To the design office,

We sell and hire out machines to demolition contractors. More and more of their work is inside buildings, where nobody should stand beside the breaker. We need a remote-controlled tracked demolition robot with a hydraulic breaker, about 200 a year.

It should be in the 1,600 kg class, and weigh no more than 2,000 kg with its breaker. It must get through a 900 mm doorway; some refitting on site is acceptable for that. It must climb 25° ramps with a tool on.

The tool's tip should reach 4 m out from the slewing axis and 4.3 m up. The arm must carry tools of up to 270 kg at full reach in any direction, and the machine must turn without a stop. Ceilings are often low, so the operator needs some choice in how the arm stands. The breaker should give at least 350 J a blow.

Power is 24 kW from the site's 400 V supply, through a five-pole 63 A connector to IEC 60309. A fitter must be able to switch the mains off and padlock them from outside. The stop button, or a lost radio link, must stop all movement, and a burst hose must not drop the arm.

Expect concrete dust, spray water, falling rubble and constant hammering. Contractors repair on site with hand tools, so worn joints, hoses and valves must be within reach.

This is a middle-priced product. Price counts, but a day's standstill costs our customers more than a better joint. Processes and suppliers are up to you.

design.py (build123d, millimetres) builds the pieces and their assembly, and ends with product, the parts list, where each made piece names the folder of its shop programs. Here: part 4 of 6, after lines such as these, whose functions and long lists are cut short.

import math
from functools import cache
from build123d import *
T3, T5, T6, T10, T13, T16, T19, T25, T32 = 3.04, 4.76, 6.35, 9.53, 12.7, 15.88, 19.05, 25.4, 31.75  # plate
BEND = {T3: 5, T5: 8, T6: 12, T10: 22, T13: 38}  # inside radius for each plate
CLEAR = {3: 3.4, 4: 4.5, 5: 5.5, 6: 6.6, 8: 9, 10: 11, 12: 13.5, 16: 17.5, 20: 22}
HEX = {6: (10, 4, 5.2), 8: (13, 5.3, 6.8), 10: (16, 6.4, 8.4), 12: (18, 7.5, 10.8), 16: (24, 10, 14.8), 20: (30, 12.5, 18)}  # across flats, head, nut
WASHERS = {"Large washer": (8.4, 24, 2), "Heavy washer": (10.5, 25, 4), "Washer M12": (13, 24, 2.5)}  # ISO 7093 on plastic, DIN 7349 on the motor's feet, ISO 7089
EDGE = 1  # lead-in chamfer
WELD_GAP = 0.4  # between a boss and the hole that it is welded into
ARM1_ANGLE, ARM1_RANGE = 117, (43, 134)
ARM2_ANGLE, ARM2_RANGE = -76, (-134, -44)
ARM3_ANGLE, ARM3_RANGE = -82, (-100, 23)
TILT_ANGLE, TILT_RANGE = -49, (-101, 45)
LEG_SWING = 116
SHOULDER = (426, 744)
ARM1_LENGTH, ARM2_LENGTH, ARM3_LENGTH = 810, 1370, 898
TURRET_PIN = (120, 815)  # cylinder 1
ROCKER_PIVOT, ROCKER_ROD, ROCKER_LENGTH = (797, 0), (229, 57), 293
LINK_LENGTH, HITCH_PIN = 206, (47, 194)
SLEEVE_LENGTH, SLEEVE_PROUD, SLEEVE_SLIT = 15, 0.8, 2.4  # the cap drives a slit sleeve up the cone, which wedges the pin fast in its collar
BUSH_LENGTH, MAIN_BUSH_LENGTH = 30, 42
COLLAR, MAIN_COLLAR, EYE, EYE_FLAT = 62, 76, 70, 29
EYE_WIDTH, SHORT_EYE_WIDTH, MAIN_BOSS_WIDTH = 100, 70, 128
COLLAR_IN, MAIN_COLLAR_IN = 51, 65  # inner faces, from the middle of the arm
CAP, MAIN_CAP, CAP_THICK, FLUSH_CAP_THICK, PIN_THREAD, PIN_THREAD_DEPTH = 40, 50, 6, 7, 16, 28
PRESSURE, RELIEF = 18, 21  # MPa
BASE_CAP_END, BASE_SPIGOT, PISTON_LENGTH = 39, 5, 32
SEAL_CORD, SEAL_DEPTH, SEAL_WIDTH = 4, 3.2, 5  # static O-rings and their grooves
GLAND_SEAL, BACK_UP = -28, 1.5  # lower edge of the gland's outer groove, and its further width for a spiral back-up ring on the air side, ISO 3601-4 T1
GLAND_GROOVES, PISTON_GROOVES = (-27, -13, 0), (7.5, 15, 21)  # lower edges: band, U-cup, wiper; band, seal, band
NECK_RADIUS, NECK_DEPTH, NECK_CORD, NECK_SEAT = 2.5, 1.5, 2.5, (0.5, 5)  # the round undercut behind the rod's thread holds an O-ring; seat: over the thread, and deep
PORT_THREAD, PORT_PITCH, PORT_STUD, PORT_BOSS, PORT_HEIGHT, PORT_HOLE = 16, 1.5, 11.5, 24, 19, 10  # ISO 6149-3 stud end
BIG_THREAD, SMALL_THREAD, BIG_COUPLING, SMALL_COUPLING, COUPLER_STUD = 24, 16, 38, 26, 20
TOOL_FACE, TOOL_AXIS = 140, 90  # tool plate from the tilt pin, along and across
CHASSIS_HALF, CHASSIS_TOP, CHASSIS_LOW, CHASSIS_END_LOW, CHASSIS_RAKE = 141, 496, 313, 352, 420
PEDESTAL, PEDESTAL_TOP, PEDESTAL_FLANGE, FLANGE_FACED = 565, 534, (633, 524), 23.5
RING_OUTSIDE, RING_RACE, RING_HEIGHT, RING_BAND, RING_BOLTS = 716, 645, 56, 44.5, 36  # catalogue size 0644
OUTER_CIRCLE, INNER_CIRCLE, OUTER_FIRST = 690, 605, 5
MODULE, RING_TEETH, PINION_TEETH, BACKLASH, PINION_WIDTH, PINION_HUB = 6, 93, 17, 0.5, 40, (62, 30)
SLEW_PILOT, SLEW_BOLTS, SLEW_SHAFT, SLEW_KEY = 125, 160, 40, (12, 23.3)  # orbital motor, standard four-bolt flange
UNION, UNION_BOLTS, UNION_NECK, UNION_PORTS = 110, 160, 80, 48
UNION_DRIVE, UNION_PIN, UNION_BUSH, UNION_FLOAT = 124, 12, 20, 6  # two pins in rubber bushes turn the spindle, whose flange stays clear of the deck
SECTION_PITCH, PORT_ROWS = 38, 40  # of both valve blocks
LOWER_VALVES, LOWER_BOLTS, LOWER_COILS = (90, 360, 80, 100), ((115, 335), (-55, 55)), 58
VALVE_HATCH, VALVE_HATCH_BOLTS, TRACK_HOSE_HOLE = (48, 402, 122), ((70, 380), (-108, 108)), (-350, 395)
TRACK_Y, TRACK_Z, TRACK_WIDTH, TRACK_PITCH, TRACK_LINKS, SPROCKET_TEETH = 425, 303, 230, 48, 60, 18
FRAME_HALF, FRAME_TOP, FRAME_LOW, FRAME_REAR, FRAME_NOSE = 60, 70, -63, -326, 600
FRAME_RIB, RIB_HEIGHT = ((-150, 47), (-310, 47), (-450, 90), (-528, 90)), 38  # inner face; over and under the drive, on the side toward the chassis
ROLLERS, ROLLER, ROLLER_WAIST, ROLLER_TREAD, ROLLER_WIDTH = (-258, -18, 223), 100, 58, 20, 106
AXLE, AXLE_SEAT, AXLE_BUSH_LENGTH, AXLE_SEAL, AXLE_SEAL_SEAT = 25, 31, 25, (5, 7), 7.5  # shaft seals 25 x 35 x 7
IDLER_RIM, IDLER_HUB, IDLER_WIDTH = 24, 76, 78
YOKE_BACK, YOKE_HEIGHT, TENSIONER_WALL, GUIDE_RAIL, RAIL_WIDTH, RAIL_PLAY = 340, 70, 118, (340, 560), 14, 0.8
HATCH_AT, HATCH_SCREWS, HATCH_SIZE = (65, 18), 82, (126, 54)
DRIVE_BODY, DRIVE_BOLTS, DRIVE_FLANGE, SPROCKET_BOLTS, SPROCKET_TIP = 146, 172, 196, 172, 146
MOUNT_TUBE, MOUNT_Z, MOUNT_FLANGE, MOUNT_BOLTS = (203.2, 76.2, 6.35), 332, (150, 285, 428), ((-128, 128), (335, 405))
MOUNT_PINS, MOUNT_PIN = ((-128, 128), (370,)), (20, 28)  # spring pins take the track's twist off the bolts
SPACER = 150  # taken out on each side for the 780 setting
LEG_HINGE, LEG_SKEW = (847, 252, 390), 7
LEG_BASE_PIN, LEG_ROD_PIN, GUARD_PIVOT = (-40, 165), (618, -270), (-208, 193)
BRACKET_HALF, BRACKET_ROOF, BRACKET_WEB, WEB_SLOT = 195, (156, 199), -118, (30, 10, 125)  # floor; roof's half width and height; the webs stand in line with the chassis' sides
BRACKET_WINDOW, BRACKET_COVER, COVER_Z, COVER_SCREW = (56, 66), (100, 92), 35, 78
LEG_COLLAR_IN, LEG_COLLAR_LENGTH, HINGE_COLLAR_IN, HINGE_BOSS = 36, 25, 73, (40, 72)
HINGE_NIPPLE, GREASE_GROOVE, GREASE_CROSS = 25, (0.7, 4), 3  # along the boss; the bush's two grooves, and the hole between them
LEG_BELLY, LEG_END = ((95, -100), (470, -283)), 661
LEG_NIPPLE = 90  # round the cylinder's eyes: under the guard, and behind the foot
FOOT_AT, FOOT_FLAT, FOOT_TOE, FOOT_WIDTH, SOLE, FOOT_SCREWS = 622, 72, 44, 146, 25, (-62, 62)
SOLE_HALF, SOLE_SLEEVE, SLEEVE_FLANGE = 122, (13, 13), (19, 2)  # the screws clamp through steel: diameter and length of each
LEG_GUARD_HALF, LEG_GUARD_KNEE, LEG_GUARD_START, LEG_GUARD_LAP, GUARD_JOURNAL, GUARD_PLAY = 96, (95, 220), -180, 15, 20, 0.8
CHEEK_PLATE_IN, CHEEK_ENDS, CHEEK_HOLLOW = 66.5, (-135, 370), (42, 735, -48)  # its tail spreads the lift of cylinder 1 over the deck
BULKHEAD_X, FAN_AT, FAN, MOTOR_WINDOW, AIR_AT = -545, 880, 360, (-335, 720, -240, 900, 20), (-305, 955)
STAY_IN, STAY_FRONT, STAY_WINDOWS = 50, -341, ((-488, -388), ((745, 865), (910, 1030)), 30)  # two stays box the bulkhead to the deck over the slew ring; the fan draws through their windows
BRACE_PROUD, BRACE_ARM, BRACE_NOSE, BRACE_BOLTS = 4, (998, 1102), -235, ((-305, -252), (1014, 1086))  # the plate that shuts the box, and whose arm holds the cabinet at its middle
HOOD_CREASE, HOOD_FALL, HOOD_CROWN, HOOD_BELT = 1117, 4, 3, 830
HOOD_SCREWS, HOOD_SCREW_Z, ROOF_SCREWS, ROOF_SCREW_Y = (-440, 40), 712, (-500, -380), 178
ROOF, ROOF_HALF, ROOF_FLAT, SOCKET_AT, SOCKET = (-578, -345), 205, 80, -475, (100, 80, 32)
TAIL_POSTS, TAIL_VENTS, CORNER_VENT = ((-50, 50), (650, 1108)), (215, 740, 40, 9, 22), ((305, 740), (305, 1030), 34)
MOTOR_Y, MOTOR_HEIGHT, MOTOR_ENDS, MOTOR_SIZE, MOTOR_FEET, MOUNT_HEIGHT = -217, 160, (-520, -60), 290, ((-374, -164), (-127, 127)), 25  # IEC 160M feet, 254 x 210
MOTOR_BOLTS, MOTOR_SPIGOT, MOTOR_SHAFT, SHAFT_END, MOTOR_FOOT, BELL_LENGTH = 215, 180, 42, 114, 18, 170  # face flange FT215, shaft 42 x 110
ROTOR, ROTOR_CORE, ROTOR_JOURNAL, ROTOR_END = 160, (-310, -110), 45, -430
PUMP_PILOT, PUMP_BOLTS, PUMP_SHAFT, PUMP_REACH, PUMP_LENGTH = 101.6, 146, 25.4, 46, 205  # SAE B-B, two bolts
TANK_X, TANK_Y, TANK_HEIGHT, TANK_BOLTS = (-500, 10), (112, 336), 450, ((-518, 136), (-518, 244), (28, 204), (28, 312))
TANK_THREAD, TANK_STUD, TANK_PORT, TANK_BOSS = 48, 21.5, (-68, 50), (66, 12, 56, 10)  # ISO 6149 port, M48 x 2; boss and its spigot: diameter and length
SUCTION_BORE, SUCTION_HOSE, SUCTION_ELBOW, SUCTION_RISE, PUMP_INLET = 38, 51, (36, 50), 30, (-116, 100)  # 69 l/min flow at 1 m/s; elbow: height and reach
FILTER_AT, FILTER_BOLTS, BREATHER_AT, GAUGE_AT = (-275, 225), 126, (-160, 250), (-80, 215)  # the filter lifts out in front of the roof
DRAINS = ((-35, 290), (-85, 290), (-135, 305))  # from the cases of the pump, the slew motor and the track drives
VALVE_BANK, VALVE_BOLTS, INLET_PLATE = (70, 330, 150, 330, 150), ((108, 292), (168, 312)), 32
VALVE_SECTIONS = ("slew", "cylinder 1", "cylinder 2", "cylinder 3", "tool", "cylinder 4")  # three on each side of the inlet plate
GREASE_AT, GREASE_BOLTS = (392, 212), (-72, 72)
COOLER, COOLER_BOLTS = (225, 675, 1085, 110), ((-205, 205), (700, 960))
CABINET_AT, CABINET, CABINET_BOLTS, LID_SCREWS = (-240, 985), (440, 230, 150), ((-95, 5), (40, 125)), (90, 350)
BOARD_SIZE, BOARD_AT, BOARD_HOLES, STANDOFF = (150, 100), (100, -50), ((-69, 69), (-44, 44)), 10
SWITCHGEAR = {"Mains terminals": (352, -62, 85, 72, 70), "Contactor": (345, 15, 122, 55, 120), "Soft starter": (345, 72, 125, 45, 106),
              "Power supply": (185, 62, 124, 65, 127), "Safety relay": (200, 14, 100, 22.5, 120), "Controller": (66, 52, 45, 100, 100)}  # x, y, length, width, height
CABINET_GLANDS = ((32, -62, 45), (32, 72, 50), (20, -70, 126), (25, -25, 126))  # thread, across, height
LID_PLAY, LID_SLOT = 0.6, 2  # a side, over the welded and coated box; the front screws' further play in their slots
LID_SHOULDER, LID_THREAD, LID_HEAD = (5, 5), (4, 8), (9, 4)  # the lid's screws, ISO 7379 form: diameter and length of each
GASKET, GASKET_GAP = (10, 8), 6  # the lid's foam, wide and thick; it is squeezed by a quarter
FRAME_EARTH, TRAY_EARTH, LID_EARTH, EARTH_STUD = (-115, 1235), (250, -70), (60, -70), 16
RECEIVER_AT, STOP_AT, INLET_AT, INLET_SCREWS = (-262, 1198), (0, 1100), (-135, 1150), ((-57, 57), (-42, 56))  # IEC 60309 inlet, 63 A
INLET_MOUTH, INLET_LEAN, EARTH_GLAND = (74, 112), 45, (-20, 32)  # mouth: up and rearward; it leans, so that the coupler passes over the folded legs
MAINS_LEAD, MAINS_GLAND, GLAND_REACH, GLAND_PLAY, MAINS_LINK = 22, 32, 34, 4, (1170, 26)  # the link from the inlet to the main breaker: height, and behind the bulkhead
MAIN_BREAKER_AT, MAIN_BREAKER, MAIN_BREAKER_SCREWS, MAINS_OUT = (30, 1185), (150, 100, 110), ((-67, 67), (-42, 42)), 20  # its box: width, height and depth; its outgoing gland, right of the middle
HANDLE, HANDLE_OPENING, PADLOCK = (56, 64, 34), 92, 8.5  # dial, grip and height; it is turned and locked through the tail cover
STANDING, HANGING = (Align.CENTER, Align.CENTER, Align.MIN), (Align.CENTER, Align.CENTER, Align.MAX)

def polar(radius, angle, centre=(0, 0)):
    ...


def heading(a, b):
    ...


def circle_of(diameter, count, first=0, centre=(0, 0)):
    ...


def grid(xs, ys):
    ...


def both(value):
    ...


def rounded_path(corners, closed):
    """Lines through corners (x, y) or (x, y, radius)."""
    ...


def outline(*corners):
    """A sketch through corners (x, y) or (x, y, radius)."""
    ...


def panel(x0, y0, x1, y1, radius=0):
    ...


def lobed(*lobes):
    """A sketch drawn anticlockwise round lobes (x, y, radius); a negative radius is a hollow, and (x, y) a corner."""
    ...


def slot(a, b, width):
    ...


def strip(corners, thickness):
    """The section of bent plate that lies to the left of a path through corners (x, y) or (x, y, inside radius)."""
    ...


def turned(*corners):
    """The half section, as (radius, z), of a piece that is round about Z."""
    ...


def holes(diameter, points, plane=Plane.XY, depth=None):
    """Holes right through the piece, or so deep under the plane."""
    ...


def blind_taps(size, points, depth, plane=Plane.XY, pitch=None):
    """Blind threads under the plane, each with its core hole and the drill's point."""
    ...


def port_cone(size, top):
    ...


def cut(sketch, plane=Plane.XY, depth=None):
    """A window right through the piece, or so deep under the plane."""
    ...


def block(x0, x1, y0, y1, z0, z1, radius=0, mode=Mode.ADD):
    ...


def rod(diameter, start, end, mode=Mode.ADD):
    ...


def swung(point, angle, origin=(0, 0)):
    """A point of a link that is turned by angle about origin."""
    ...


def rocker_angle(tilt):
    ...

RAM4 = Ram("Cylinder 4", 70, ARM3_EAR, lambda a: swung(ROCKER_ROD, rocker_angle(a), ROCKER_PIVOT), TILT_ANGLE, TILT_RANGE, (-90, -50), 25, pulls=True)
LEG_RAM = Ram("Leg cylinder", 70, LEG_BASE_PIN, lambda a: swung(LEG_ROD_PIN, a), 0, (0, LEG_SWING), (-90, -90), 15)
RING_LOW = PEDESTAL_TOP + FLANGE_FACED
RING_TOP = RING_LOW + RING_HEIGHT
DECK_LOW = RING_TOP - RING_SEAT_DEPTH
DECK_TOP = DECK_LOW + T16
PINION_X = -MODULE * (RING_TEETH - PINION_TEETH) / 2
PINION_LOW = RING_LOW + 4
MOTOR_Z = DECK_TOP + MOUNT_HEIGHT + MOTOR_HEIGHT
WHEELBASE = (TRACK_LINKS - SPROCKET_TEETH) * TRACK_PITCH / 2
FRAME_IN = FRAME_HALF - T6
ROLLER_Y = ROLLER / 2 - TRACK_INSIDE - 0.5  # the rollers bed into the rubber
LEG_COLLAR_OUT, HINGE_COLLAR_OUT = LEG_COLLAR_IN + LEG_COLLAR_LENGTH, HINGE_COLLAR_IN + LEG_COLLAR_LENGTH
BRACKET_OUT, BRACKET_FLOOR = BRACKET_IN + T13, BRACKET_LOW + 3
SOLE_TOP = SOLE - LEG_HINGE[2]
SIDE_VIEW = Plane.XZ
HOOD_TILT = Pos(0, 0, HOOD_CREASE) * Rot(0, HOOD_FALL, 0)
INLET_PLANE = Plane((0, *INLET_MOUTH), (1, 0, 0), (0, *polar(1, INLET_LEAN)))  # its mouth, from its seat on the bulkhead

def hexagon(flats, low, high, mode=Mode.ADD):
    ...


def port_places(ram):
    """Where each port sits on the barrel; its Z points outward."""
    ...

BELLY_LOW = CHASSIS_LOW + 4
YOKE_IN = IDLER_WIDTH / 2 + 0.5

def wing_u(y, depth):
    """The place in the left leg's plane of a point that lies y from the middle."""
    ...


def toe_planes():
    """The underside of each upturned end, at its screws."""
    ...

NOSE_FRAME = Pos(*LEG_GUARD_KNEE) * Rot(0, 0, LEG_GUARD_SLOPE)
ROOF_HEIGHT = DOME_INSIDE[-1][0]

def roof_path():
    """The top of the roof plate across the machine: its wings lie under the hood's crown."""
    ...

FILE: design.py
def make_motor():
    """Along Z from its flange face; Y is up."""
    r, length = MOTOR_SIZE / 2, MOTOR_ENDS[1] - MOTOR_ENDS[0]
    fins = [polar(r - depth, 12 * k + turn) for k in range(30) for depth, turn in ((18, -2.2), (0, -1), (0, 1), (18, 2.2))]
    feet = [(y, MOTOR_ENDS[1] - x) for x, y in grid(*MOTOR_FEET)]
    with BuildPart() as motor:
        revolve(turned((0, -length), (r - 6, -length, 30), (r - 6, 90 - length), (r - 20, 90 - length), (r - 20, 0), (MOTOR_SPIGOT / 2 - 0.03, 0), (MOTOR_SPIGOT / 2 - 0.03, 4), (0, 4)))
        extrude(Plane.XY.offset(-40) * outline(*fins), length - 135, dir=(0, 0, -1))
        for y, z in feet:
            block(y * 0.45, y * 1.18, -MOTOR_HEIGHT, MOTOR_FOOT - MOTOR_HEIGHT, -z - 26, 26 - z)
            block(y * 0.45, y * 0.75, -MOTOR_HEIGHT, -90, -z - 26, 26 - z)
        holes(14.5, feet, Plane((0, MOTOR_FOOT + 1 - MOTOR_HEIGHT, 0), (1, 0, 0), (0, 1, 0)), MOTOR_FOOT + 2)
        block(70, 160, 40, 130, -110, -20, 8)
        holes(ROTOR_JOURNAL + 0.06, [(0, 0)], Plane.XY.offset(4), 6 - ROTOR_END)
        holes(ROTOR + 1, [(0, 0)], Plane.XY.offset(ROTOR_CORE[1] + 0.5), ROTOR_CORE[1] - ROTOR_CORE[0] + 1)
        blind_taps(12, circle_of(MOTOR_BOLTS, 4, 45), 24)
    return motor.part


def make_motor_rotor():
    journal, (back, front) = ROTOR_JOURNAL / 2, ROTOR_CORE
    with BuildPart() as rotor:
        revolve(turned((0, ROTOR_END), (journal, ROTOR_END), (journal, back), (ROTOR / 2, back), (ROTOR / 2, front), (journal, front), (journal, 4), (MOTOR_SHAFT / 2, 4), (MOTOR_SHAFT / 2, SHAFT_END), (0, SHAFT_END)))
        block(-6, 6, 0, MOTOR_SHAFT / 2 + 3, SHAFT_END - 100, SHAFT_END - 10)
    return rotor.part


def make_bell_housing():
    with BuildPart() as bell:
        revolve(turned((MOTOR_SPIGOT / 2, 0), (124, 0), (124, 14), (95, 14), (88, BELL_LENGTH), (PUMP_PILOT / 2, BELL_LENGTH), (PUMP_PILOT / 2, BELL_LENGTH - 26), (80, BELL_LENGTH - 26), (86, 14), (MOTOR_SPIGOT / 2, 6)))
        holes(CLEAR[12], circle_of(MOTOR_BOLTS, 4, 45))
        blind_taps(12, circle_of(PUMP_BOLTS, 2), 20, Plane.XY.offset(BELL_LENGTH))
    return bell.part


def make_coupling():
    start, floor, end = SHAFT_END - 60, BELL_LENGTH - PUMP_REACH - 0.2, BELL_LENGTH - 10
    with BuildPart() as coupling:
        revolve(turned((MOTOR_SHAFT / 2, start), (38, start), (38, 96), (46, 96), (46, 134), (34, 134), (34, end), (PUMP_SHAFT / 2, end), (PUMP_SHAFT / 2, floor), (0, floor), (0, SHAFT_END), (MOTOR_SHAFT / 2, SHAFT_END)))
        block(-6, 6, 0, MOTOR_SHAFT / 2 + 3.3, start, SHAFT_END, mode=Mode.SUBTRACT)
        block(-T6 / 2, T6 / 2, 0, PUMP_SHAFT / 2 + 3.3, floor, end, mode=Mode.SUBTRACT)
    return coupling.part


def make_pump():
    with BuildPart() as pump:
        revolve(turned((0, -9), (PUMP_PILOT / 2 - 0.03, -9), (PUMP_PILOT / 2 - 0.03, 0), (56, 0), (56, 60), (0, 60)))
        extrude(lobed((PUMP_BOLTS / 2, 0, 15), (0, 0, 60), (-PUMP_BOLTS / 2, 0, 15), (0, 0, 60)), 14)
        block(-72, 72, -70, 70, 60, PUMP_LENGTH, 30)
        block(-40, 40, 70, 112, 110, PUMP_LENGTH - 10, 6)
        rod(22, (0, 112, 150), (0, 150, 150))
        block(-32, 32, PUMP_INLET[0] - 32, -70, 125, 189, 6)
        rod(SUCTION_HOSE, (0, PUMP_INLET[0], 125), (0, *PUMP_INLET))
        holes(SUCTION_BORE, [(0, PUMP_INLET[0])], Plane.XY.offset(160), 160 - PUMP_INLET[1])
        holes(CLEAR[12], circle_of(PUMP_BOLTS, 2), Plane.XY.offset(15), 16)
        holes(PUMP_SHAFT + 0.06, [(0, 0)], Plane.XY.offset(60.1), 70)
    return pump.part


def make_pump_shaft():
    with BuildPart() as shaft:
        rod(PUMP_SHAFT, (0, 0, -PUMP_REACH), (0, 0, 60))
        block(-T6 / 2, T6 / 2, 0, PUMP_SHAFT / 2 + 3, 3 - PUMP_REACH, -12)
    return shaft.part


def make_tank_wall():
    """One side and one end; two make the tank."""
    x, y = (TANK_X[1] - TANK_X[0]) / 2, (TANK_Y[1] - TANK_Y[0]) / 2
    with BuildPart() as wall:
        extrude(strip([(-x, -y), (x, -y, BEND[T3]), (x, y - T3)], T3), TANK_HEIGHT)
        holes(TANK_BOSS[2] + WELD_GAP, [TANK_PORT], Plane.YZ)  # suction in front, drain plug behind
    return wall.part


def make_tank_floor():
    with BuildPart() as floor:
        extrude(panel(TANK_BOLTS[0][0] - 16, TANK_Y[0] - 4, TANK_BOLTS[-1][0] + 16, TANK_Y[1] + 4, 10), T5)
        holes(CLEAR[10], TANK_BOLTS)
    return floor.part


def make_tank_lid():
    with BuildPart() as lid:
        extrude(panel(TANK_X[0] - 5, TANK_Y[0] - 5, TANK_X[1] + 5, TANK_Y[1] + 5, 8), T10)
        holes(92, [FILTER_AT])
        holes(8, circle_of(FILTER_BOLTS, 2, 90, FILTER_AT))
        holes(BIG_THREAD, [BREATHER_AT])
        holes(SMALL_THREAD, [GAUGE_AT, *DRAINS])
    return lid.part


def make_tank_boss():
    (outside, height, spigot, length), bore = TANK_BOSS, TANK_THREAD / 2
    with BuildPart() as boss:
        revolve(turned((bore, -length), (spigot / 2, -length), (spigot / 2, 0), (outside / 2, 0), (outside / 2, height - EDGE), (outside / 2 - EDGE, height), (bore, height)))
        port_cone(TANK_THREAD, height)
    return boss.part


def make_drain_plug():
    with BuildPart() as plug:
        Cylinder(TANK_THREAD / 2, TANK_STUD, align=HANGING)
        Cylinder(27.5, 6, align=STANDING)
        hexagon(24, -8, 6, Mode.SUBTRACT)
    return plug.part


def make_suction_elbow():
    """The hose leaves along -Y."""
    height, reach = SUCTION_ELBOW
    way = lambda size, start: Plane.XY.offset(start) * Face(Wire.make_circle(size / 2))
    bend = Plane.YZ * rounded_path([(0, -TANK_STUD), (0, height, SUCTION_HOSE / 2 + 1), (-reach, height)], False)
    with BuildPart() as elbow:
        sweep(way(TANK_THREAD, -TANK_STUD), bend)
        hexagon(55, 0, 9)
        rod(SUCTION_HOSE, (0, 20 - reach, height), (0, -reach, height))
        sweep(way(SUCTION_BORE, -TANK_STUD), bend, mode=Mode.SUBTRACT)
    return elbow.part


def make_filter():
    with BuildPart() as housing:
        revolve(turned((0, -260), (45, -260, 10), (45, 0), (50, 0), (50, 70, 10), (0, 70)))
        extrude(lobed((0, FILTER_BOLTS / 2, 12), (0, 0, 52), (0, -FILTER_BOLTS / 2, 12), (0, 0, 52)), 10)
        rod(40, (0, 0, 40), (-66, 0, 40))
        holes(CLEAR[8], circle_of(FILTER_BOLTS, 2, 90), Plane.XY.offset(11), 12)
    return housing.part


def make_breather():
    with BuildPart() as cap:
        revolve(turned((0, -10), (BIG_THREAD / 2, -10), (BIG_THREAD / 2, 0), (18, 0), (18, 14), (35, 14), (35, 52, 8), (0, 52)))
    return cap.part


def make_oil_sensor():
    with BuildPart() as sensor:
        revolve(turned((0, -300), (5, -300), (5, -12), (SMALL_THREAD / 2, -12), (SMALL_THREAD / 2, 0), (11, 0), (11, 44), (0, 44)))
        hexagon(24, 0, 10)
    return sensor.part


def valve_section(name):
    """Where a section, or the inlet plate, lies along the bank."""
    if name == "inlet":
        return (VALVE_BANK[0] + VALVE_BANK[1]) / 2
    k = VALVE_SECTIONS.index(name)
    return VALVE_BANK[0] + SECTION_PITCH * (k + 0.5) + INLET_PLATE * (2 * k >= len(VALVE_SECTIONS))


def make_valve_bank():
    x0, x1, y0, y1, height = VALVE_BANK
    with BuildPart() as bank:
        block(x0, x1, y0 + 6, y1 - 6, 0, 12, 4)
        for x in map(valve_section, VALVE_SECTIONS):
            block(x - SECTION_PITCH / 2 + 0.5, x + SECTION_PITCH / 2 - 0.5, y0 + 30, y1 - 30, 12, height, 2)
            rod(20, (x, y0, height - 40), (x, y1, height - 40))
        block(*[valve_section("inlet") + x for x in both(INLET_PLATE / 2)], y0 + 30, y1 - 30, 12, height, 2)
        block(x0 + 10, x1 - 10, y0 + 36, y1 - 36, 12, height - 6)
        holes(CLEAR[10], grid(*VALVE_BOLTS))
    return bank.part


def make_grease_pump():
    with BuildPart() as pump:
        block(-40, 40, -84, 84, 0, 10, 8)
        revolve(turned((0, 10), (38, 10), (38, 80), (56, 96), (56, 226), (59, 226), (59, 244, 6), (0, 244)))
        holes(CLEAR[8], grid([0], GREASE_BOLTS), Plane.XY.offset(11), 12)
    return pump.part


def make_cooler():
    """Z runs rearward from the bulkhead; the fan stands in the round shroud, behind its wire guard."""
    half, low, high, depth = COOLER
    with BuildPart() as cooler:
        block(-half, half, low, high, 0, depth, 6)
        holes(FAN - 10, [(0, FAN_AT)], Plane((0, 0, 0), (1, 0, 0), (0, 0, 1)).offset(55), 56)
        rod(110, (0, FAN_AT, 6), (0, FAN_AT, 56))
        for k in range(7):
            extrude(Plane.XY.offset(24) * outline(*[polar(r, 360 * k / 7 + a, (0, FAN_AT)) for r, a in ((50, -12), (165, -16), (165, 16), (50, 12))]), 4, dir=(0, 0, 1))
        for outside in range(FAN - 20, 20, -24):
            revolve(Pos(0, FAN_AT) * Plane.XZ.location * panel(outside / 2 - 3, 0, outside / 2, 3), Axis((0, FAN_AT, 0), (0, 0, 1)))
        block(-FAN / 2, FAN / 2, FAN_AT - 3, FAN_AT + 3, 0, 3)
        for k in range(12):
            block(25 - half, half - 25, low + 32 + 30 * k, low + 48 + 30 * k, depth - 30, depth + 1, mode=Mode.SUBTRACT)
        blind_taps(8, [(x, -y) for x, y in grid(*COOLER_BOLTS)], 16, Plane((0, 0, 0), (1, 0, 0), (0, 0, -1)))
    return cooler.part


# ---------------------------------------------------------------- Electrics; the cabinet's X runs forward from the bulkhead

def switchgear_screws(name):
    x, y, length, *_ = SWITCHGEAR[name]
    return [(x + way * (length / 2 + 7), y) for way in both(1)]


def board_screws():
    return [(BOARD_AT[0] + x, BOARD_AT[1] + y) for x, y in grid(*BOARD_HOLES)]


def make_cabinet_tray():
    length, width, height = CABINET
    with BuildPart() as tray:
        extrude(Plane.YZ * strip([(-width / 2, height), (-width / 2, 0, BEND[T5]), (width / 2, 0, BEND[T5]), (width / 2, height)], T5), length - 2 * T5, dir=(1, 0, 0))
        holes(4, [(x - T5, y) for name in SWITCHGEAR for x, y in switchgear_screws(name)])
        holes(3, [(x - T5, y) for x, y in board_screws()])
        holes(4, grid([x - T5 for x in LID_SCREWS], [height - 10]), Plane.XZ)
        holes(6, [(x - BULKHEAD_X - T6 - T5, z - CABINET_AT[1]) for x, z in grid(*BRACE_BOLTS)], Plane.XZ, width)
    return tray.part


def make_cabinet_end(rear):
    _, width, height = CABINET
    with BuildPart() as end:
        extrude(outline((-width / 2, 0, BEND[T5] + T5), (width / 2, 0, BEND[T5] + T5), (width / 2, height), (-width / 2, height)), T5)
        if rear:
            holes(CLEAR[6], grid(*CABINET_BOLTS))
        else:
            for size, y, z in CABINET_GLANDS:
                holes(size, [(y, z)])
    return end.part


def make_cabinet_lid():
    """Four shoulder screws hold it down on its gasket. They seat on the box, and don't draw the flanges in."""
    length, width, height = CABINET
    half, (rear, front), z, bore = width / 2 + LID_PLAY, LID_SCREWS, height - 10, CLEAR[LID_SHOULDER[0]]
    with BuildPart() as lid:
        extrude(Plane.YZ * strip([(-half, height - 22), (-half, height + GASKET_GAP, BEND[T3]), (half, height + GASKET_GAP, BEND[T3]), (half, height - 22)], T3), length, dir=(1, 0, 0))
        holes(bore, [(rear, z)], Plane.XZ)
        cut(slot((front - LID_SLOT / 2, z), (front + LID_SLOT / 2, z), bore), Plane.XZ)
    return lid.part


def make_lid_gasket():
    """It hangs from the lid's underside, at z = 0."""
    length, half, (wide, thick) = CABINET[0], CABINET[1] / 2 - 2, GASKET
    with BuildPart() as gasket:
        block(0, length, -half, half, -thick, 0)
        cut(panel(wide, wide - half, length - wide, half - wide))
    return gasket.part


def make_earth_stud():
    with BuildPart() as stud:
        Cylinder(7, 4, align=STANDING)
        hexagon(HEX[6][0], 4, 4 + HEX[6][2])
        Cylinder(3, EARTH_STUD, align=STANDING)
    return stud.part


def make_switchgear(name):
    _, _, length, width, height = SWITCHGEAR[name]
    with BuildPart() as unit:
        block(-length / 2 - 13, length / 2 + 13, -10, 10, 0, 4, 3)
        block(-length / 2, length / 2, -width / 2, width / 2, 0, 0.7 * height, 3)
        block(14 - length / 2, length / 2 - 14, -width / 2, width / 2, 0, height, 3)
        holes(CLEAR[4], grid(both(length / 2 + 7), [0]))
    return unit.part


def make_board():
    with BuildPart() as board:
        extrude(panel(-BOARD_SIZE[0] / 2, -BOARD_SIZE[1] / 2, BOARD_SIZE[0] / 2, BOARD_SIZE[1] / 2), 1.6)
        holes(3.2, grid(*BOARD_HOLES))
    return board.part


def make_standoff():
    with BuildPart() as post:
        hexagon(5.5, 0, STANDOFF)
        Cylinder(1.5, 5, align=HANGING)
        holes(3, [(0, 0)], Plane.XY.offset(STANDOFF), 7)
    return post.part


def make_cable_gland(size):
    with BuildPart() as gland:
        Cylinder(size / 2, 9, align=HANGING)
        hexagon(size + 4, 0, 6)
        revolve(turned((0, 6), (size / 2 + 1, 6), (size / 2 + 1, 24, 6), (0, 24)))
        holes(0.75 * size, [(0, 0)])
    return gland.part


def make_receiver():
    with BuildPart() as receiver:
        block(-62, 62, -14, 14, 0, 5, 4)
        block(-42, 42, -45, 45, 0, 44, 8)
        rod(9, (42, 30, 22), (85, 30, 22))
        holes(CLEAR[6], grid(both(52), [0]))
    return receiver.part


def make_mains_inlet():
    """Its terminals lie in a closed box. One gland looks toward the main breaker, and the earth lead's reaches through the bulkhead."""
    link = MAINS_LINK[0] - INLET_AT[1], MAINS_LINK[1]
    with BuildPart() as inlet:
        block(-65, 65, -52, 66, 0, 6, 8)
        extrude(Plane.YZ * outline((-50, 0), (62, 0), (62, 30, 6), (22, 30), (-32, 84, 6), (-50, 84, 6)), 50, both=True)
        rod(84, INLET_PLANE.origin, INLET_PLANE.offset(-96).origin)
        rod(MAINS_GLAND, (0, *link), (-62, *link))
        rod(MAINS_LEAD, (-50, *link), (-62, *link), Mode.SUBTRACT)
        holes(70, [(0, 0)], INLET_PLANE, 67)
        for x, y in circle_of(36.5, 5):
            rod(8, *[INLET_PLANE.from_local_coords((x, y, z)) for z in (-67, -7)])
        rod(SMALL_THREAD, (*EARTH_GLAND, 0), (*EARTH_GLAND, -GLAND_REACH))
        holes(CLEAR[6], grid(*INLET_SCREWS))
    return inlet.part


def make_main_breaker():
    """In a sealed box of its own beside the inlet, so that nothing under the hood is live when it is off."""
    (width, height, depth), link = MAIN_BREAKER, (MAINS_LINK[0] - MAIN_BREAKER_AT[1], MAINS_LINK[1])
    x, y = width / 2, height / 2
    with BuildPart() as box:
        block(-x, x, -y, y, 0, depth - 6, 6)
        block(-36, 36, -36, 36, depth - 6, depth, 6)
        for u, v in grid(*MAIN_BREAKER_SCREWS):
            cut(slot((u, v), (u + math.copysign(10, u), v + math.copysign(10, v)), 16), Plane.XY.offset(depth), depth - 6)
        holes(CLEAR[6], grid(*MAIN_BREAKER_SCREWS))
        holes(12, [(0, 0)], Plane.XY.offset(depth), 12)
        rod(MAINS_GLAND, (x, *link), (x + 12, *link))
        rod(MAINS_LEAD, (x, *link), (x + 12, *link), Mode.SUBTRACT)
        rod(MAINS_GLAND, (MAINS_OUT, 0, 0), (MAINS_OUT, 0, -GLAND_REACH))
    return box.part


def make_breaker_handle():
    """It also resets the trip; a padlock through its grip keeps it off."""
    dial, grip, height = HANDLE
    with BuildPart() as handle:
        revolve(turned((0, -12), (6, -12), (6, 0), (dial / 2, 0), (dial / 2, 10, 3), (0, 10)))
        extrude(Plane.YZ * outline((-grip / 2, 2), (grip / 2, 2), (grip / 2, height, 8), (-grip / 2, height, 8)), 7, both=True)
        holes(PADLOCK, [(-grip / 4, height - 12)], Plane.YZ)
    return handle.part


def make_stop_button():
    with BuildPart() as button:
        revolve(turned((0, -40), (11, -40), (11, 0), (15, 0), (15, 10), (9, 10), (9, 20), (20, 20), (20, 34, 8), (0, 36)))
    return button.part


def make_air_nipple():
    with BuildPart() as nipple:
        Cylinder(SMALL_THREAD / 2, 18, align=HANGING)
        hexagon(22, 0, 8)
        revolve(turned((0, 8), (6, 8), (6, 20), (4.5, 22), (6, 24), (5, 32), (0, 32)))
    return nipple.part


# ---------------------------------------------------------------- Layout: where each copy lies, what holds it, and how it comes in

MACHINE = Rot(0, 0, -90)
SIDE = MACHINE * SIDE_VIEW.location
OVER, ALONG_X, ALONG_Y, ABOUT = Rot(180, 0, 0), Rot(0, 90, 0), Rot(-90, 0, 0), Rot(0, 0, 180)
ARM1 = SIDE * Pos(*SHOULDER) * Rot(0, 0, ARM1_ANGLE)
ARM2 = ARM1 * Pos(ARM1_LENGTH, 0) * Rot(0, 0, ARM2_ANGLE)
ARM3 = ARM2 * Pos(ARM2_LENGTH, 0) * Rot(0, 0, ARM3_ANGLE)
HITCH = ARM3 * Pos(ARM3_LENGTH, 0) * Rot(0, 0, TILT_ANGLE)
ROCKER = ARM3 * Pos(*ROCKER_PIVOT) * Rot(0, 0, rocker_angle(TILT_ANGLE))
ROCKER_TIP = polar(ROCKER_LENGTH, rocker_angle(TILT_ANGLE), ROCKER_PIVOT)
LINK = ARM3 * Pos(*ROCKER_TIP) * Rot(0, 0, heading(ROCKER_TIP, swung(HITCH_PIN, TILT_ANGLE, (ARM3_LENGTH, 0))))
BREAKER = HITCH * Plane((TOOL_FACE + T13, TOOL_AXIS, 0), (0, 1, 0), (-1, 0, 0)).location
MOTOR = MACHINE * Plane((MOTOR_ENDS[1], MOTOR_Y, MOTOR_Z), (0, 1, 0), (1, 0, 0)).location
CABINET_FLOOR = MACHINE * Pos(BULKHEAD_X + T6, *CABINET_AT)
GUARD_POST = Pos(0, EYE / 2) * ALONG_Y  # on cylinder 4's base eye
ORIGIN = [(0, 0)]

places, actuators, bodies, joins = {}, {}, {"chassis": []}, []
joints, stops, loops, couples, followers, drives, cables = [], [], [], [], [], [], []


def spot(frame, *point):
    return [round(v, 3) + 0 for v in (frame * Pos(*point)).position]


def way(frame, direction=(0, 0, 1)):
    return [round(v, 6) + 0 for v in (frame * Pos(*direction)).position - frame.position]


def at(frame, points, z=0):
    return [frame * Pos(*p, z) for p in points]


def faces(frame, points, z):
    """Places on both sides of a side view, z from its middle, each looking outward."""
    return at(frame, points, z) + [place * OVER for place in at(frame, points, -z)]


def sides(frame, inner, thickness):
    """A flat piece on each side of a side view."""
    return frame * Pos(0, 0, inner), frame * Pos(0, 0, -inner - thickness)


def across(x):
    """Upright across the machine, looking forward."""
    return MACHINE * Plane.YZ.offset(x).location


def rearward(x):
    return MACHINE * Plane((x, 0, 0), (0, -1, 0), (-1, 0, 0)).location


def web(frame, ends):
    return frame * Pos(*ends[0]) * Rot(0, 0, heading(*ends)) * ALONG_Y


def join(these, those, how="weld"):
    joins.extend([a, b, how] for a in these for b in those)


def entry(frame, come):
    """come: a distance along the frame's Z, a move, or a list of moves."""
    moves = [way(frame, move) for move in (come if isinstance(come, list) else [come if isinstance(come, tuple) else (0, 0, come)])]
    length = Vector(*moves[0]).length
    return {"path": moves} if len(moves) > 1 else {"from": [round(v / length, 6) + 0 for v in moves[0]], "travel": round(length)}


class Group:
    """Copies that are put together aside, in this order."""

    def __init__(self, name, body):
        self.name, self.body, self.steps = name, body, []

    def put(self, piece, *frames, come=300, body=None, with_last=False, **held):
        """held: a join and its partners, which several copies share out among them."""
        first = len(places.setdefault(piece, []))
        copies, steps = [f"{piece}-{first + k + 1}" for k in range(len(frames))], []
        places[piece] += frames
        bodies.setdefault(body or self.body, []).extend(copies)
        for k, (copy, frame) in enumerate(zip(copies, frames)):
            how = {"in_place": come} if isinstance(come, str) else entry(frame, come)
            step = self.steps[-1] if with_last else next((s for s in steps if all(s.get(word) == how[word] for word in how)), None)
            if step:
                step["put"].append(copy)
            else:
                steps.append({"put": [copy], **how})
            for kind, partners in held.items():
                join([copy], partners if len(copies) == 1 else [partners[k * len(partners) // len(copies)]], kind)
        self.steps += steps
        return copies

    def screw(self, piece, *frames, then=None, **words):
        """then: how it gets to its hole, if not straight."""
        clear = (0, 0, int(piece.split("x")[1]) + (1 if then else 3))
        return self.put(piece, *frames, **{"come": [clear, *then] if then else clear, **words})

    def washered(self, piece, *frames, washer="Large washer", then=None):
        self.put(washer, *frames, come=[(0, 0, 20), *then] if then else 20)
        self.screw(piece, *[frame * Pos(0, 0, WASHERS[washer][2]) for frame in frames], then=then)

    def add(self, group, frame, come):
        self.steps += [{"group": group.name, "steps": group.steps}, {"put": ["@" + group.name], **entry(frame, come)}]

    def bushes(self, frame, hosts, points=ORIGIN, width=EYE_WIDTH, piece="Bush", length=BUSH_LENGTH):
        self.put(piece, *faces(frame, points, width / 2 - length), come=length + 10, press=hosts * 2)

    def sealed_bushes(self, frame, wheel, width):
        """The room between a wheel's bushes is filled with grease for life."""
        self.bushes(frame, wheel, width=width - 2 * AXLE_SEAL_SEAT, piece="Axle bush", length=AXLE_BUSH_LENGTH)
        self.put("Axle seal", *faces(frame, ORIGIN, width / 2 - AXLE_SEAL_SEAT), come=20, press=wheel)

    def eye(self, piece, frame, guarded=False, **words):
        """guarded: it takes the guard's block, which is welded on before bushes and seals go in."""
        eye = self.put(piece, frame, come=(-100, 0, 0), **words)
        if guarded:
            self.put("Guard block", frame * GUARD_POST, weld=eye)
        width, nipple = (SHORT_EYE_WIDTH, LEG_NIPPLE) if piece == "Short eye" else (EYE_WIDTH, 180)
        self.bushes(frame, eye, width=width)
        self.put("Grease nipple", frame * Rot(0, 0, nipple) * Pos(EYE / 2, 0) * ALONG_X, come=12)
        return eye

    def pivot(self, pin, frame, point, half, body, cap="Pin cap", ears=None):
        """An expanding pin: at each end a bolt (M16 at 120 N m, M12 at 70) and a cap drive a sleeve between its cone and the collar. The cap stands on the sleeve alone,
        clear of pin and collar, so that it can follow it in. ears puts on what the caps carry."""
        self.put(pin, frame * Pos(*point), come=2 * half + 40, body=body)
        self.put("Main pin sleeve" if pin == "Main pin" else "Pin sleeve", *faces(frame, [point], half), come=30, body=body)
        if ears:
            ears()
        self.put(cap, *faces(frame, [point], half + SLEEVE_PROUD), come=30, body=body)
        bolt, thick = ("Countersunk screw M12x30", FLUSH_CAP_THICK) if cap == "Flush cap" else ("Bolt M16x30", CAP_THICK)
        self.screw(bolt, *faces(frame, [point], half + SLEEVE_PROUD + thick), body=body)


def hinge(name, on, moves, frame, limits=None, pose=0, **words):
    joints.append({"name": name, "type": "hinge", "on": on, "moves": moves, "at": spot(frame, 0, 0), "axis": way(frame), **({"range": [round(v - pose, 1) for v in limits]} if limits else {}), **words})


def slide(name, on, moves, frame, limits, ends, **words):
    joints.append({"name": name, "type": "slide", "on": on, "moves": moves, "at": spot(frame, 0, 0), "axis": way(frame), "range": [round(v, 2) for v in limits], **words})
    stops.extend({"joint": name, "at": round(v, 2), "between": pair} for v, pair in zip(limits, ends))


def drive(joint, by, rated, peak, speed):
    drives.append({"joint": joint, "by": by, "rated": rated, "peak": peak, "speed": speed, "brake": True})


def seal(diameter, cord=SEAL_CORD):
    return f"O-ring {diameter}x{cord}"

class Actuator(Group):
    """A hydraulic cylinder between two bodies."""

    def __init__(self, name, ram, parent, on, moves, elbows=(180, 180)):
        actuators[name] = self
        super().__init__(name, f"{name} barrel")
        self.frame = frame = parent * Pos(*ram.base) * Rot(0, 0, ram.angle)
        self.tip, axis, bore, eye = frame * Pos(ram.length, 0), frame * ALONG_X, ram.bore, "Short eye" if ram is LEG_RAM else "Eye"
        shoulder, mouth = axis * Pos(0, 0, ram.length - EYE_FLAT - ram.rod_length), axis * Pos(0, 0, ram.barrel_end)
        barrel, self.ram = self.put(f"{ram.name} barrel", axis), ram
        cap = self.put(f"Base cap {bore}", axis, come=-60, weld=barrel)
        self.eye(eye, frame, guarded=ram is RAM4, weld=cap)
        ports = [axis * place for place in port_places(ram)]
        self.put("Port", *ports, come=30, weld=barrel)
        self.elbows = [port * Pos(0, 0, PORT_HEIGHT) * Rot(0, 0, turn) for port, turn in zip(ports, elbows)]
        self.held = (0,) if ram is LEG_RAM else (0, 1)  # a leg's load only ever pushes; the arm's weight changes sides within its range
        self.fittings = [port * Pos(0, 0, PORT_HEIGHT) * Rot(0, 0, 180 * k) for k, port in enumerate(ports)]
        for k, fitting in enumerate(self.fittings):
            self.put("Holding valve" if k in self.held else "Elbow", fitting, come=30)

        head, ram_rod = Group(f"{name} head", self.body), Group(f"{name} rod", f"{name} rod")
        gland = head.put(f"Gland {bore}", mouth)
        head.put(f"Back-up ring {bore}", mouth * Pos(0, 0, GLAND_SEAL + SEAL_WIDTH), come="wound")
        head.put(seal(bore - 7), mouth * Pos(0, 0, GLAND_SEAL + SEAL_WIDTH / 2), come=-30)
        for piece, low, come in zip(("Rod band", "Rod seal", "Wiper"), GLAND_GROOVES, ("wound", 40, 30)):
            head.put(f"{piece} {ram.rod}", mouth * Pos(0, 0, low), come=come)
        bar = ram_rod.put(f"{ram.name} rod", shoulder)
        ram_rod.eye(eye, self.tip * ABOUT, weld=bar)
        ram_rod.add(head, axis, -ram.rod_length - 80)
        stop = ram_rod.put("Stop tube", shoulder, come=-100, press=bar) if ram.stop else None
        ram_rod.put(seal(round(ram.thread - 2 * NECK_DEPTH), NECK_CORD), shoulder * Pos(0, 0, -NECK_RADIUS), come=-40)
        piston = ram_rod.put(f"Piston {bore}", shoulder * Pos(0, 0, -PISTON_LENGTH), come=-50)
        first, middle, last = [shoulder * Pos(0, 0, low - PISTON_LENGTH) for low in PISTON_GROOVES]
        piston_seal = ram_rod.put(f"Piston seal {bore}", middle, come=-40)
        ram_rod.put(f"Piston band {bore}", first, last, come="wound")
        self.add(ram_rod, axis, ram.barrel_end + 20)

        hinge(f"{name} swing", on, self.body, frame, (min(ram.swing) - 0.1, max(ram.swing) + 0.1))
        self.ends = piston + cap, (stop or piston) + gland
        slide(f"{name} stroke", self.body, ram_rod.body, axis, (ram.shut - ram.length, ram.open - ram.length), self.ends)
        self.locked = barrel + piston_seal  # its holder and its brake are the oil that this seal and the holding valves shut in
        drive(f"{name} stroke", barrel + piston, round(ram.area * PRESSURE), round(ram.area * RELIEF), round(ram.flow * 1e6 / 60 / ram.area))
        loops.append({"between": [ram_rod.body, moves], "at": spot(self.tip, 0, 0), "axis": way(frame)})


# ---------------------------------------------------------------- Undercarriage

def end_frame(end):
    return MACHINE * Rot(0, 0, end) * Pos(LEG_HINGE[0], 0, LEG_HINGE[2])


def leg_frame(end, hand):
    """hand is 1 on the left, seen from the slew axis."""
    return end_frame(end) * Plane((0, hand * LEG_HINGE[1], 0), (*polar(1, hand * (90 - LEG_SKEW)), 0), (*polar(hand, -hand * LEG_SKEW), 0)).location


LEGS = {"front left": (0, 1), "front right": (0, -1), "rear left": (180, -1), "rear right": (180, 1)}


def weld_chassis(machine):
    belly = machine.put("Chassis belly", MACHINE)
    machine.put("Weld nut", *at(MACHINE, grid(*VALVE_HATCH_BOLTS), BELLY_LOW + T10), come=20, weld=belly)
    right, left = sides(SIDE, CHASSIS_HALF - T13, T13)
    walls = machine.put("Chassis side", right, weld=belly) + machine.put("Chassis side", left, come=-300, weld=belly)
    deck = machine.put("Chassis deck", MACHINE * Pos(0, 0, CHASSIS_TOP - T10), weld=walls)
    pedestal = machine.put("Pedestal", MACHINE * Pos(0, 0, CHASSIS_TOP), weld=deck)
    machine.put("Pedestal flange", MACHINE * Pos(0, 0, PEDESTAL_TOP), weld=pedestal)
    for end in 0, 180:
        frame, outward = end_frame(end), (300, 0, 0)
        back = machine.put("Bracket back", frame, come=outward, weld=walls + deck)
        floor = machine.put("Bracket floor", frame * Pos(0, 0, BRACKET_FLOOR), come=outward, weld=back)
        webs = machine.put("Bracket web", *[leg_frame(end, hand) * Pos(BRACKET_WEB, 0) * ALONG_X for hand in both(1)], come=(0, 300, 0), weld=back)
        roof = machine.put("Bracket roof", frame * Pos(0, 0, BRACKET_ROOF[1]), weld=back + webs)
        front = machine.put("Bracket front", frame, come=outward, weld=floor + webs + roof)
        join(webs, floor)
        for hand in both(1):
            leg, plates = leg_frame(end, hand), (front + back)[::hand]
            machine.put("Leg collar", *faces(leg, [LEG_BASE_PIN], LEG_COLLAR_IN), come=60, weld=plates)
            bosses = machine.put("Hinge boss", *faces(leg, ORIGIN, HINGE_BOSS[0]), come=60, weld=plates)
            machine.put("Hinge bush", *faces(leg, ORIGIN, HINGE_BOSS[0] + EDGE), come=50, press=bosses)
            machine.put("Grease nipple", *[place * Pos(-COLLAR / 2, 0) * Rot(0, -90, 0) for place in faces(leg, ORIGIN, HINGE_BOSS[0] + HINGE_NIPPLE)], come=12)
    return walls


def fit_track(machine, side, hand, wall):
    """hand is 1 on the right; wall is the chassis' side."""
    frame = SIDE * Pos(0, TRACK_Z, hand * TRACK_Y)
    flat = lambda inner, thickness, view=frame: sides(view, inner, thickness)[hand < 0]
    outward = lambda points, z, view=frame: at(view, points, z) if hand > 0 else [p * OVER for p in at(view, points, -z)]
    tube = lambda z: outward([(0, MOUNT_Z)], z, SIDE)[0]
    spacer_end = CHASSIS_HALF + SPACER

    spacer = Group(f"{side} spacer", "chassis")
    pipe = spacer.put("Spacer tube", tube(CHASSIS_HALF + T16))
    spacer.put("Mount flange", flat(CHASSIS_HALF, T16, SIDE), come=-100 * hand, weld=pipe)
    flange = spacer.put("Tapped flange", flat(spacer_end - T16, T16, SIDE), come=100 * hand, weld=pipe)
    machine.put("Mount pin", *outward(grid(*MOUNT_PINS), CHASSIS_HALF - T13, SIDE), come=40, press=wall)
    machine.add(spacer, frame, 400 * hand)
    machine.screw("Bolt M16x30", *outward(grid(*MOUNT_BOLTS), CHASSIS_HALF + T16, SIDE))
    machine.put("Mount pin", *outward(grid(*MOUNT_PINS), spacer_end - MOUNT_PIN[1] / 2, SIDE), come=40, press=flange)

    unit = Group(f"{side} track frame", "chassis")
    inner = unit.put("Frame inner", flat(-FRAME_IN - T13, T13))
    pipe = unit.put("Frame tube", tube(spacer_end + T16), come=-100, weld=inner)
    unit.put("Mount flange", flat(spacer_end, T16, SIDE), come=-100 * hand, weld=pipe)
    outer = unit.put(f"Frame outer {side}", frame, come=300 * hand, weld=inner)
    unit.put("Frame end", frame * Pos(FRAME_REAR - T13 / 2, 0) * Rot(0, -90 * hand, 0), come=(0, 200, 0), weld=inner + outer)
    ribs = frame * Pos(0, 0, -hand * (FRAME_IN + T13 + RIB_HEIGHT / 2))
    unit.put("Frame rib", ribs, ribs * OVER, come=(0, 200, 0), weld=inner)
    hatch_screws = [(HATCH_AT[0] + x, HATCH_AT[1]) for x in both(HATCH_SCREWS / 2)]
    unit.put("Weld nut", *[p * OVER for p in outward(hatch_screws, FRAME_IN)], come=20, weld=outer)
    unit.put("Tensioner wall", frame * Pos(TENSIONER_WALL, 0) * ALONG_X, come=(0, -200, 0), weld=inner + outer)
    rails = [frame * Pos(0, y, z) * Rot(90, 0, 0) for z in (-FRAME_IN, FRAME_IN - RAIL_WIDTH) for y in (-YOKE_HEIGHT / 2 - RAIL_PLAY, YOKE_HEIGHT / 2 + RAIL_PLAY + T10)]
    unit.put("Guide rail", *rails, come=(300, 0, 0), weld=(inner + outer)[::hand])

    yoke, front, rear = Group(f"{side} idler yoke", "chassis"), frame * Pos(WHEELBASE / 2, 0), [(-WHEELBASE / 2, 0)]
    head = yoke.put("Yoke head", frame * Pos(YOKE_BACK + 6, 0) * ALONG_X)
    near, far = sides(frame, YOKE_IN, T13)
    yoke.put("Yoke arm", near, weld=head)
    yoke.put("Yoke arm", far, come=-300, weld=head)
    idler = Group(f"{side} idler wheel", f"{side} idler")
    wheels = {idler.body: idler.put("Idler", front)}
    idler.sealed_bushes(front, wheels[idler.body], IDLER_WIDTH)
    hinge(idler.body, "chassis", idler.body, front)
    yoke.add(idler, frame, (300, 0, 0))
    yoke.put("Idler axle", front, come=130)
    yoke.put("Tensioner", frame * Pos(TENSIONER_WALL + T13, 0) * ALONG_X, come=-60)
    unit.add(yoke, frame, (600, 0, 0))
    unit.put("Lock nut M20", frame * Pos(TENSIONER_WALL, 0) * Rot(0, -90, 0), come=[(0, 0, 45), (0, -200, 0)])
    for k, x in enumerate(ROLLERS, 1):
        roller, place = Group(f"{side} roller {k}", f"{side} roller {k}"), frame * Pos(x, ROLLER_Y)
        wheels[roller.body] = roller.put("Roller", place)
        roller.sealed_bushes(place, wheels[roller.body], ROLLER_WIDTH)
        roller.put("Roller axle", place, come=130, body="chassis")
        hinge(roller.body, "chassis", roller.body, place)
        unit.add(roller, frame, (0, -150, 0))
    unit.washered("Bolt M12x25", *outward(grid(ROLLERS, [ROLLER_Y]), FRAME_HALF), washer="Washer M12")
    unit.screw("Bolt M12x30", *[p * OVER for p in outward(grid(ROLLERS, [ROLLER_Y]), -FRAME_IN - T13)])

    hub, turning = outward(rear, 0)[0], f"{side} sprocket"
    motor = unit.put("Track motor", hub) + unit.put("Track hub", hub, body=turning, with_last=True)
    unit.screw("Bolt M12x30", *at(hub * OVER, circle_of(DRIVE_BOLTS, 6), FRAME_IN + T13))
    sprocket = unit.put("Sprocket", hub * Pos(0, 0, -T19 / 2), body=turning)
    unit.screw("Bolt M10x35", *at(hub, circle_of(SPROCKET_BOLTS, 9), T19 / 2), body=turning)
    unit.put("Hatch", flat(FRAME_HALF, T3) * Pos(*HATCH_AT), come=100 * hand)
    unit.screw("Bolt M8x16", *outward(hatch_screws, FRAME_HALF + T3))
    machine.add(unit, frame, 400 * hand)
    machine.screw("Bolt M16x30", *outward(grid(*MOUNT_BOLTS), spacer_end + T16, SIDE))
    track = machine.put("Track", frame, come="wound")  # endless: levered on while the tensioner is slack

    hinge(f"{side} track", "chassis", turning, at(frame, rear)[0] * OVER)
    drive(f"{side} track", motor, 1200, 1500, 243)
    couples.extend({"follows": name, "drive": f"{side} track", "between": wheel + sprocket, "belt": track[0]} for name, wheel in wheels.items())


def fit_leg(machine, corner):
    frame, name = leg_frame(*LEGS[corner]), f"{corner} leg"
    ram = Actuator(f"{corner} cylinder", LEG_RAM, frame, "chassis", name)
    machine.add(ram, ram.frame, (0, 500, 0))
    machine.pivot("Leg base pin", frame, LEG_BASE_PIN, LEG_COLLAR_OUT, "chassis", "Flush cap")

    leg, foot = Group(name, name), frame * Pos(FOOT_AT, SOLE_TOP)
    belly = leg.put("Leg belly", web(frame, LEG_BELLY))
    halves = leg.put("Leg half left", frame, weld=belly)
    end = leg.put("Leg end", frame * Plane((LEG_END, 0, 0), (0, 0, -1), (1, 0, 0)).location, come=(200, 0, 0), weld=halves)
    halves += leg.put("Leg half right", frame, come=-300, weld=belly + end)
    join(halves[:1], halves[1:])
    leg.put("Leg collar", *faces(frame, ORIGIN, HINGE_COLLAR_IN), come=60, weld=halves)
    leg.put("Leg collar", *faces(frame, [LEG_ROD_PIN], LEG_COLLAR_IN), come=60, weld=halves)
    leg.put("Foot", foot, come=(0, -100, 0), weld=halves + end)
    leg.put("Sole", foot, come=(0, -100, 0))
    toes = [foot * plane.location for plane in toe_planes()]
    sleeves = [place for toe in toes for place in at(toe, grid(FOOT_SCREWS, [0]))]
    leg.put("Sole sleeve", *sleeves, come=35)  # snug in the rubber, and held by its screw
    leg.screw("Cap screw M8x35", *[place * Pos(0, 0, SOLE_SLEEVE[1] + SLEEVE_FLANGE[1]) for place in sleeves])
    leg.put("Lock nut M8", *[place for toe in toes for place in at(toe * OVER, grid(FOOT_SCREWS, [0]), T10)], come=15)
    machine.add(leg, ram.frame, (900, 0, 0))
    machine.pivot("Leg hinge pin", frame, (0, 0), HINGE_COLLAR_OUT, name)
    machine.pivot("Leg rod pin", frame, LEG_ROD_PIN, LEG_COLLAR_OUT, name)

    guard = Group(f"{corner} guard", f"{corner} guard")
    side = "left" if LEGS[corner][1] > 0 else "right"
    nose = guard.put(f"Leg guard nose {side}", frame * NOSE_FRAME)
    guard.put(f"Leg guard {side}", frame, come=(-100, 0, 0), weld=nose)
    machine.add(guard, frame, (0, 400, 0))
    machine.put("Guard journal", *faces(frame, [GUARD_PIVOT], BRACKET_OUT), come=60)
    machine.screw("Bolt M10x55", *faces(frame, [GUARD_PIVOT], LEG_GUARD_HALF + GUARD_PLAY + 3.5))

    hinge(name, "chassis", name, frame, (0, LEG_SWING))
    hinge(guard.name, "chassis", guard.body, frame * Pos(*GUARD_PIVOT), (-1, 92))
    followers.append({"joint": guard.name, "between": nose + halves[:1], "toward": -1})


def fit_undercarriage(machine):
    walls = weld_chassis(machine)
    machine.put("Grommet 60", *faces(SIDE, [TRACK_HOSE_HOLE], CHASSIS_HALF - T13), come=30)
    fit_track(machine, "right", 1, walls[:1])
    fit_track(machine, "left", -1, walls[1:])
    for corner in LEGS:
        fit_leg(machine, corner)
    for end in 0, 180:
        machine.put("Bracket cover", end_frame(end), come=(100, 0, 0))
        for hand in both(1):
            machine.screw("Bolt M8x16", faces(leg_frame(end, hand), [(wing_u(0, BRACKET_OUT) + COVER_SCREW, COVER_Z)], BRACKET_OUT + T3)[hand < 0])
    valves, underside = Group("lower valves", "chassis"), MACHINE * Pos(0, 0, BELLY_LOW - T6)
    valves.put("Valve hatch", underside)
    valves.put("Lower valves", underside * Pos(0, 0, T6))
    valves.screw("Bolt M10x20", *[p * OVER for p in at(underside, grid(*LOWER_BOLTS))])
    machine.add(valves, MACHINE, -160)
    machine.screw("Bolt M8x25", *[p * OVER for p in at(underside, grid(*VALVE_HATCH_BOLTS))])
    deck = MACHINE * Pos(0, 0, CHASSIS_TOP)
    machine.put("Union body", deck)
    machine.put("Union spindle", deck, body="turret", with_last=True)
    machine.screw("Bolt M8x25", *at(deck, circle_of(UNION_BOLTS, 4, 45), 14), come=250)


# ---------------------------------------------------------------- Turret

def roof_screws(hand, height):
    return at(MACHINE * HOOD_TILT * Rot(-hand * HOOD_CROWN, 0, 0), grid(ROOF_SCREWS, [hand * ROOF_SCREW_Y]), height)


def fit_turret(machine):
    ring = machine.put("Slew inner ring", MACHINE * Pos(0, 0, RING_LOW))
    machine.put("Slew outer ring", MACHINE * Pos(0, 0, RING_TOP - RING_BAND), body="turret", with_last=True)
    machine.screw("Bolt M12x60", *at(MACHINE, circle_of(INNER_CIRCLE, RING_BOLTS), RING_LOW + RING_BAND))

    frame = Group("turret frame", "turret")
    deck = frame.put("Turret deck", MACHINE * Pos(0, 0, DECK_LOW))
    cheeks = frame.put("Turret cheek", *sides(SIDE, CHEEK_PLATE_IN, T16), come=(0, 300, 0), weld=deck)
    frame.put("Main collar", *faces(SIDE, [SHOULDER], MAIN_COLLAR_IN), come=60, weld=cheeks)
    frame.put("Wide collar", *faces(SIDE, [TURRET_PIN], COLLAR_IN), come=60, weld=cheeks)
    wall = frame.put("Bulkhead", across(BULKHEAD_X), come=(0, 300, 0), weld=deck)
    stays = frame.put("Bulkhead stay", *sides(SIDE, STAY_IN, T6), come=(0, 300, 0), weld=deck)
    join(stays, wall)
    frame.put("Cabinet brace", MACHINE, weld=deck + stays)
    roof = frame.put("Roof", MACHINE * HOOD_TILT, weld=wall + stays)
    for hand in both(1):
        frame.put("Weld nut", *[p * OVER for p in roof_screws(hand, ROOF_HEIGHT - T5)], come=20, weld=roof)
    frame.put("Earth stud", across(BULKHEAD_X + T6) * Pos(*FRAME_EARTH), come=30, weld=wall)
    frame.put("Guide socket", MACHINE * HOOD_TILT * Pos(SOCKET_AT, 0, roof_path()[1][1]), weld=roof)
    frame.put("Tail post", *at(rearward(BULKHEAD_X), grid(*TAIL_POSTS)), weld=wall)
    machine.add(frame, MACHINE, 300)
    machine.body = "turret"
    machine.washered("Bolt M12x60", *[MACHINE * Rot(0, 0, heading((0, 0), p)) * Pos(OUTER_CIRCLE / 2, 0, RING_TOP - RING_BAND) * OVER for p in circle_of(OUTER_CIRCLE, RING_BOLTS, OUTER_FIRST)],
                     washer="Washer M12", then=[(300, 0, 0)])
    machine.put(f"Grommet {UNION_BUSH}", *at(MACHINE, circle_of(UNION_DRIVE, 2), DECK_LOW), come=40, press=["Union spindle-1"])
    machine.put("Edge guard", SIDE * Pos(0, 0, CHEEK_PLATE_IN), come=30)
    machine.put("Deck plug", MACHINE * Pos(INNER_CIRCLE / 2, 0, DECK_TOP), come=30, press=deck)

    gear, axis = Group("slew drive", "slew pinion"), MACHINE * Pos(PINION_X, 0, PINION_LOW) * ABOUT
    motor = gear.put("Slew motor", MACHINE * Pos(PINION_X, 0, DECK_TOP), body="turret") + gear.put("Slew shaft", axis, with_last=True)
    pinion = gear.put("Pinion", axis, come=-90)
    gear.put("Main pin cap", axis * OVER * Pos(0, 0, PINION_HUB[1]), come=30)
    gear.screw("Bolt M16x30", axis * OVER * Pos(0, 0, PINION_HUB[1] + CAP_THICK))
    machine.add(gear, MACHINE, 300)
    machine.screw("Bolt M12x30", *at(MACHINE, circle_of(SLEW_BOLTS, 4, 45, (PINION_X, 0)), DECK_TOP + 18))

    hinge("slew", "chassis", "turret", MACHINE * Pos(0, 0, DECK_LOW))
    hinge("slew pinion", "turret", "slew pinion", axis)
    couples.append({"follows": "slew pinion", "drive": "slew", "ratio": -RING_TEETH / PINION_TEETH, "between": pinion + ring})
    drive("slew", motor, 4500, 5500, 36)


def fit_cabinet(machine):
    cabinet, (length, width, height) = Group("cabinet", "turret"), CABINET
    end = lambda x: CABINET_FLOOR * Plane.YZ.offset(x).location
    tray = cabinet.put("Cabinet tray", CABINET_FLOOR * Pos(T5, 0))
    cabinet.put("Cabinet back", end(0), come=-100, weld=tray)
    cabinet.put("Cabinet front", end(length - T5), come=100, weld=tray)
    cabinet.put("Earth stud", CABINET_FLOOR * Pos(*TRAY_EARTH, T5), come=200, weld=tray)
    for size, y, z in CABINET_GLANDS:
        cabinet.put(f"Cable gland M{size}", end(length) * Pos(y, z), come=30)
    cabinet.put("Standoff", *at(CABINET_FLOOR, board_screws(), T5), come=200)
    cabinet.put("Valve board", CABINET_FLOOR * Pos(*BOARD_AT, T5 + STANDOFF), come=200)
    cabinet.screw("Cap screw M3x6", *at(CABINET_FLOOR, board_screws(), T5 + STANDOFF + 1.6), come=200)
    for name, (x, y, *_) in SWITCHGEAR.items():
        cabinet.put(name, CABINET_FLOOR * Pos(x, y, T5), come=200)
        cabinet.screw("Cap screw M4x10", *at(CABINET_FLOOR, switchgear_screws(name), T5 + 4), come=200)
    machine.add(cabinet, MACHINE, (0, -400, 0))
    machine.screw("Bolt M6x12", *at(end(T5), grid(*CABINET_BOLTS)), then=[(0, 125, 0), (-400, 0, 0)])
    machine.screw("Bolt M6x12", *[place * OVER for place in at(SIDE, grid(*BRACE_BOLTS), -CABINET_AT[0] - width / 2 - T6)])
    cover, ceiling = Group("cabinet cover", "turret"), CABINET_FLOOR * Pos(0, 0, height + GASKET_GAP)
    lid = cover.put("Cabinet lid", CABINET_FLOOR)
    cover.put("Earth stud", ceiling * Pos(*LID_EARTH) * OVER, come=50, weld=lid)
    cover.put("Lid gasket", ceiling, come=-50, glue=lid)
    machine.add(cover, MACHINE, [(0, 0, 8), (60, 0, 0), (0, 0, 32), (0, -400, 0)])
    machine.put("Lid screw", *faces(CABINET_FLOOR * SIDE_VIEW.location, grid(LID_SCREWS, [height - 10]), width / 2), come=LID_THREAD[1] + LID_SHOULDER[1])
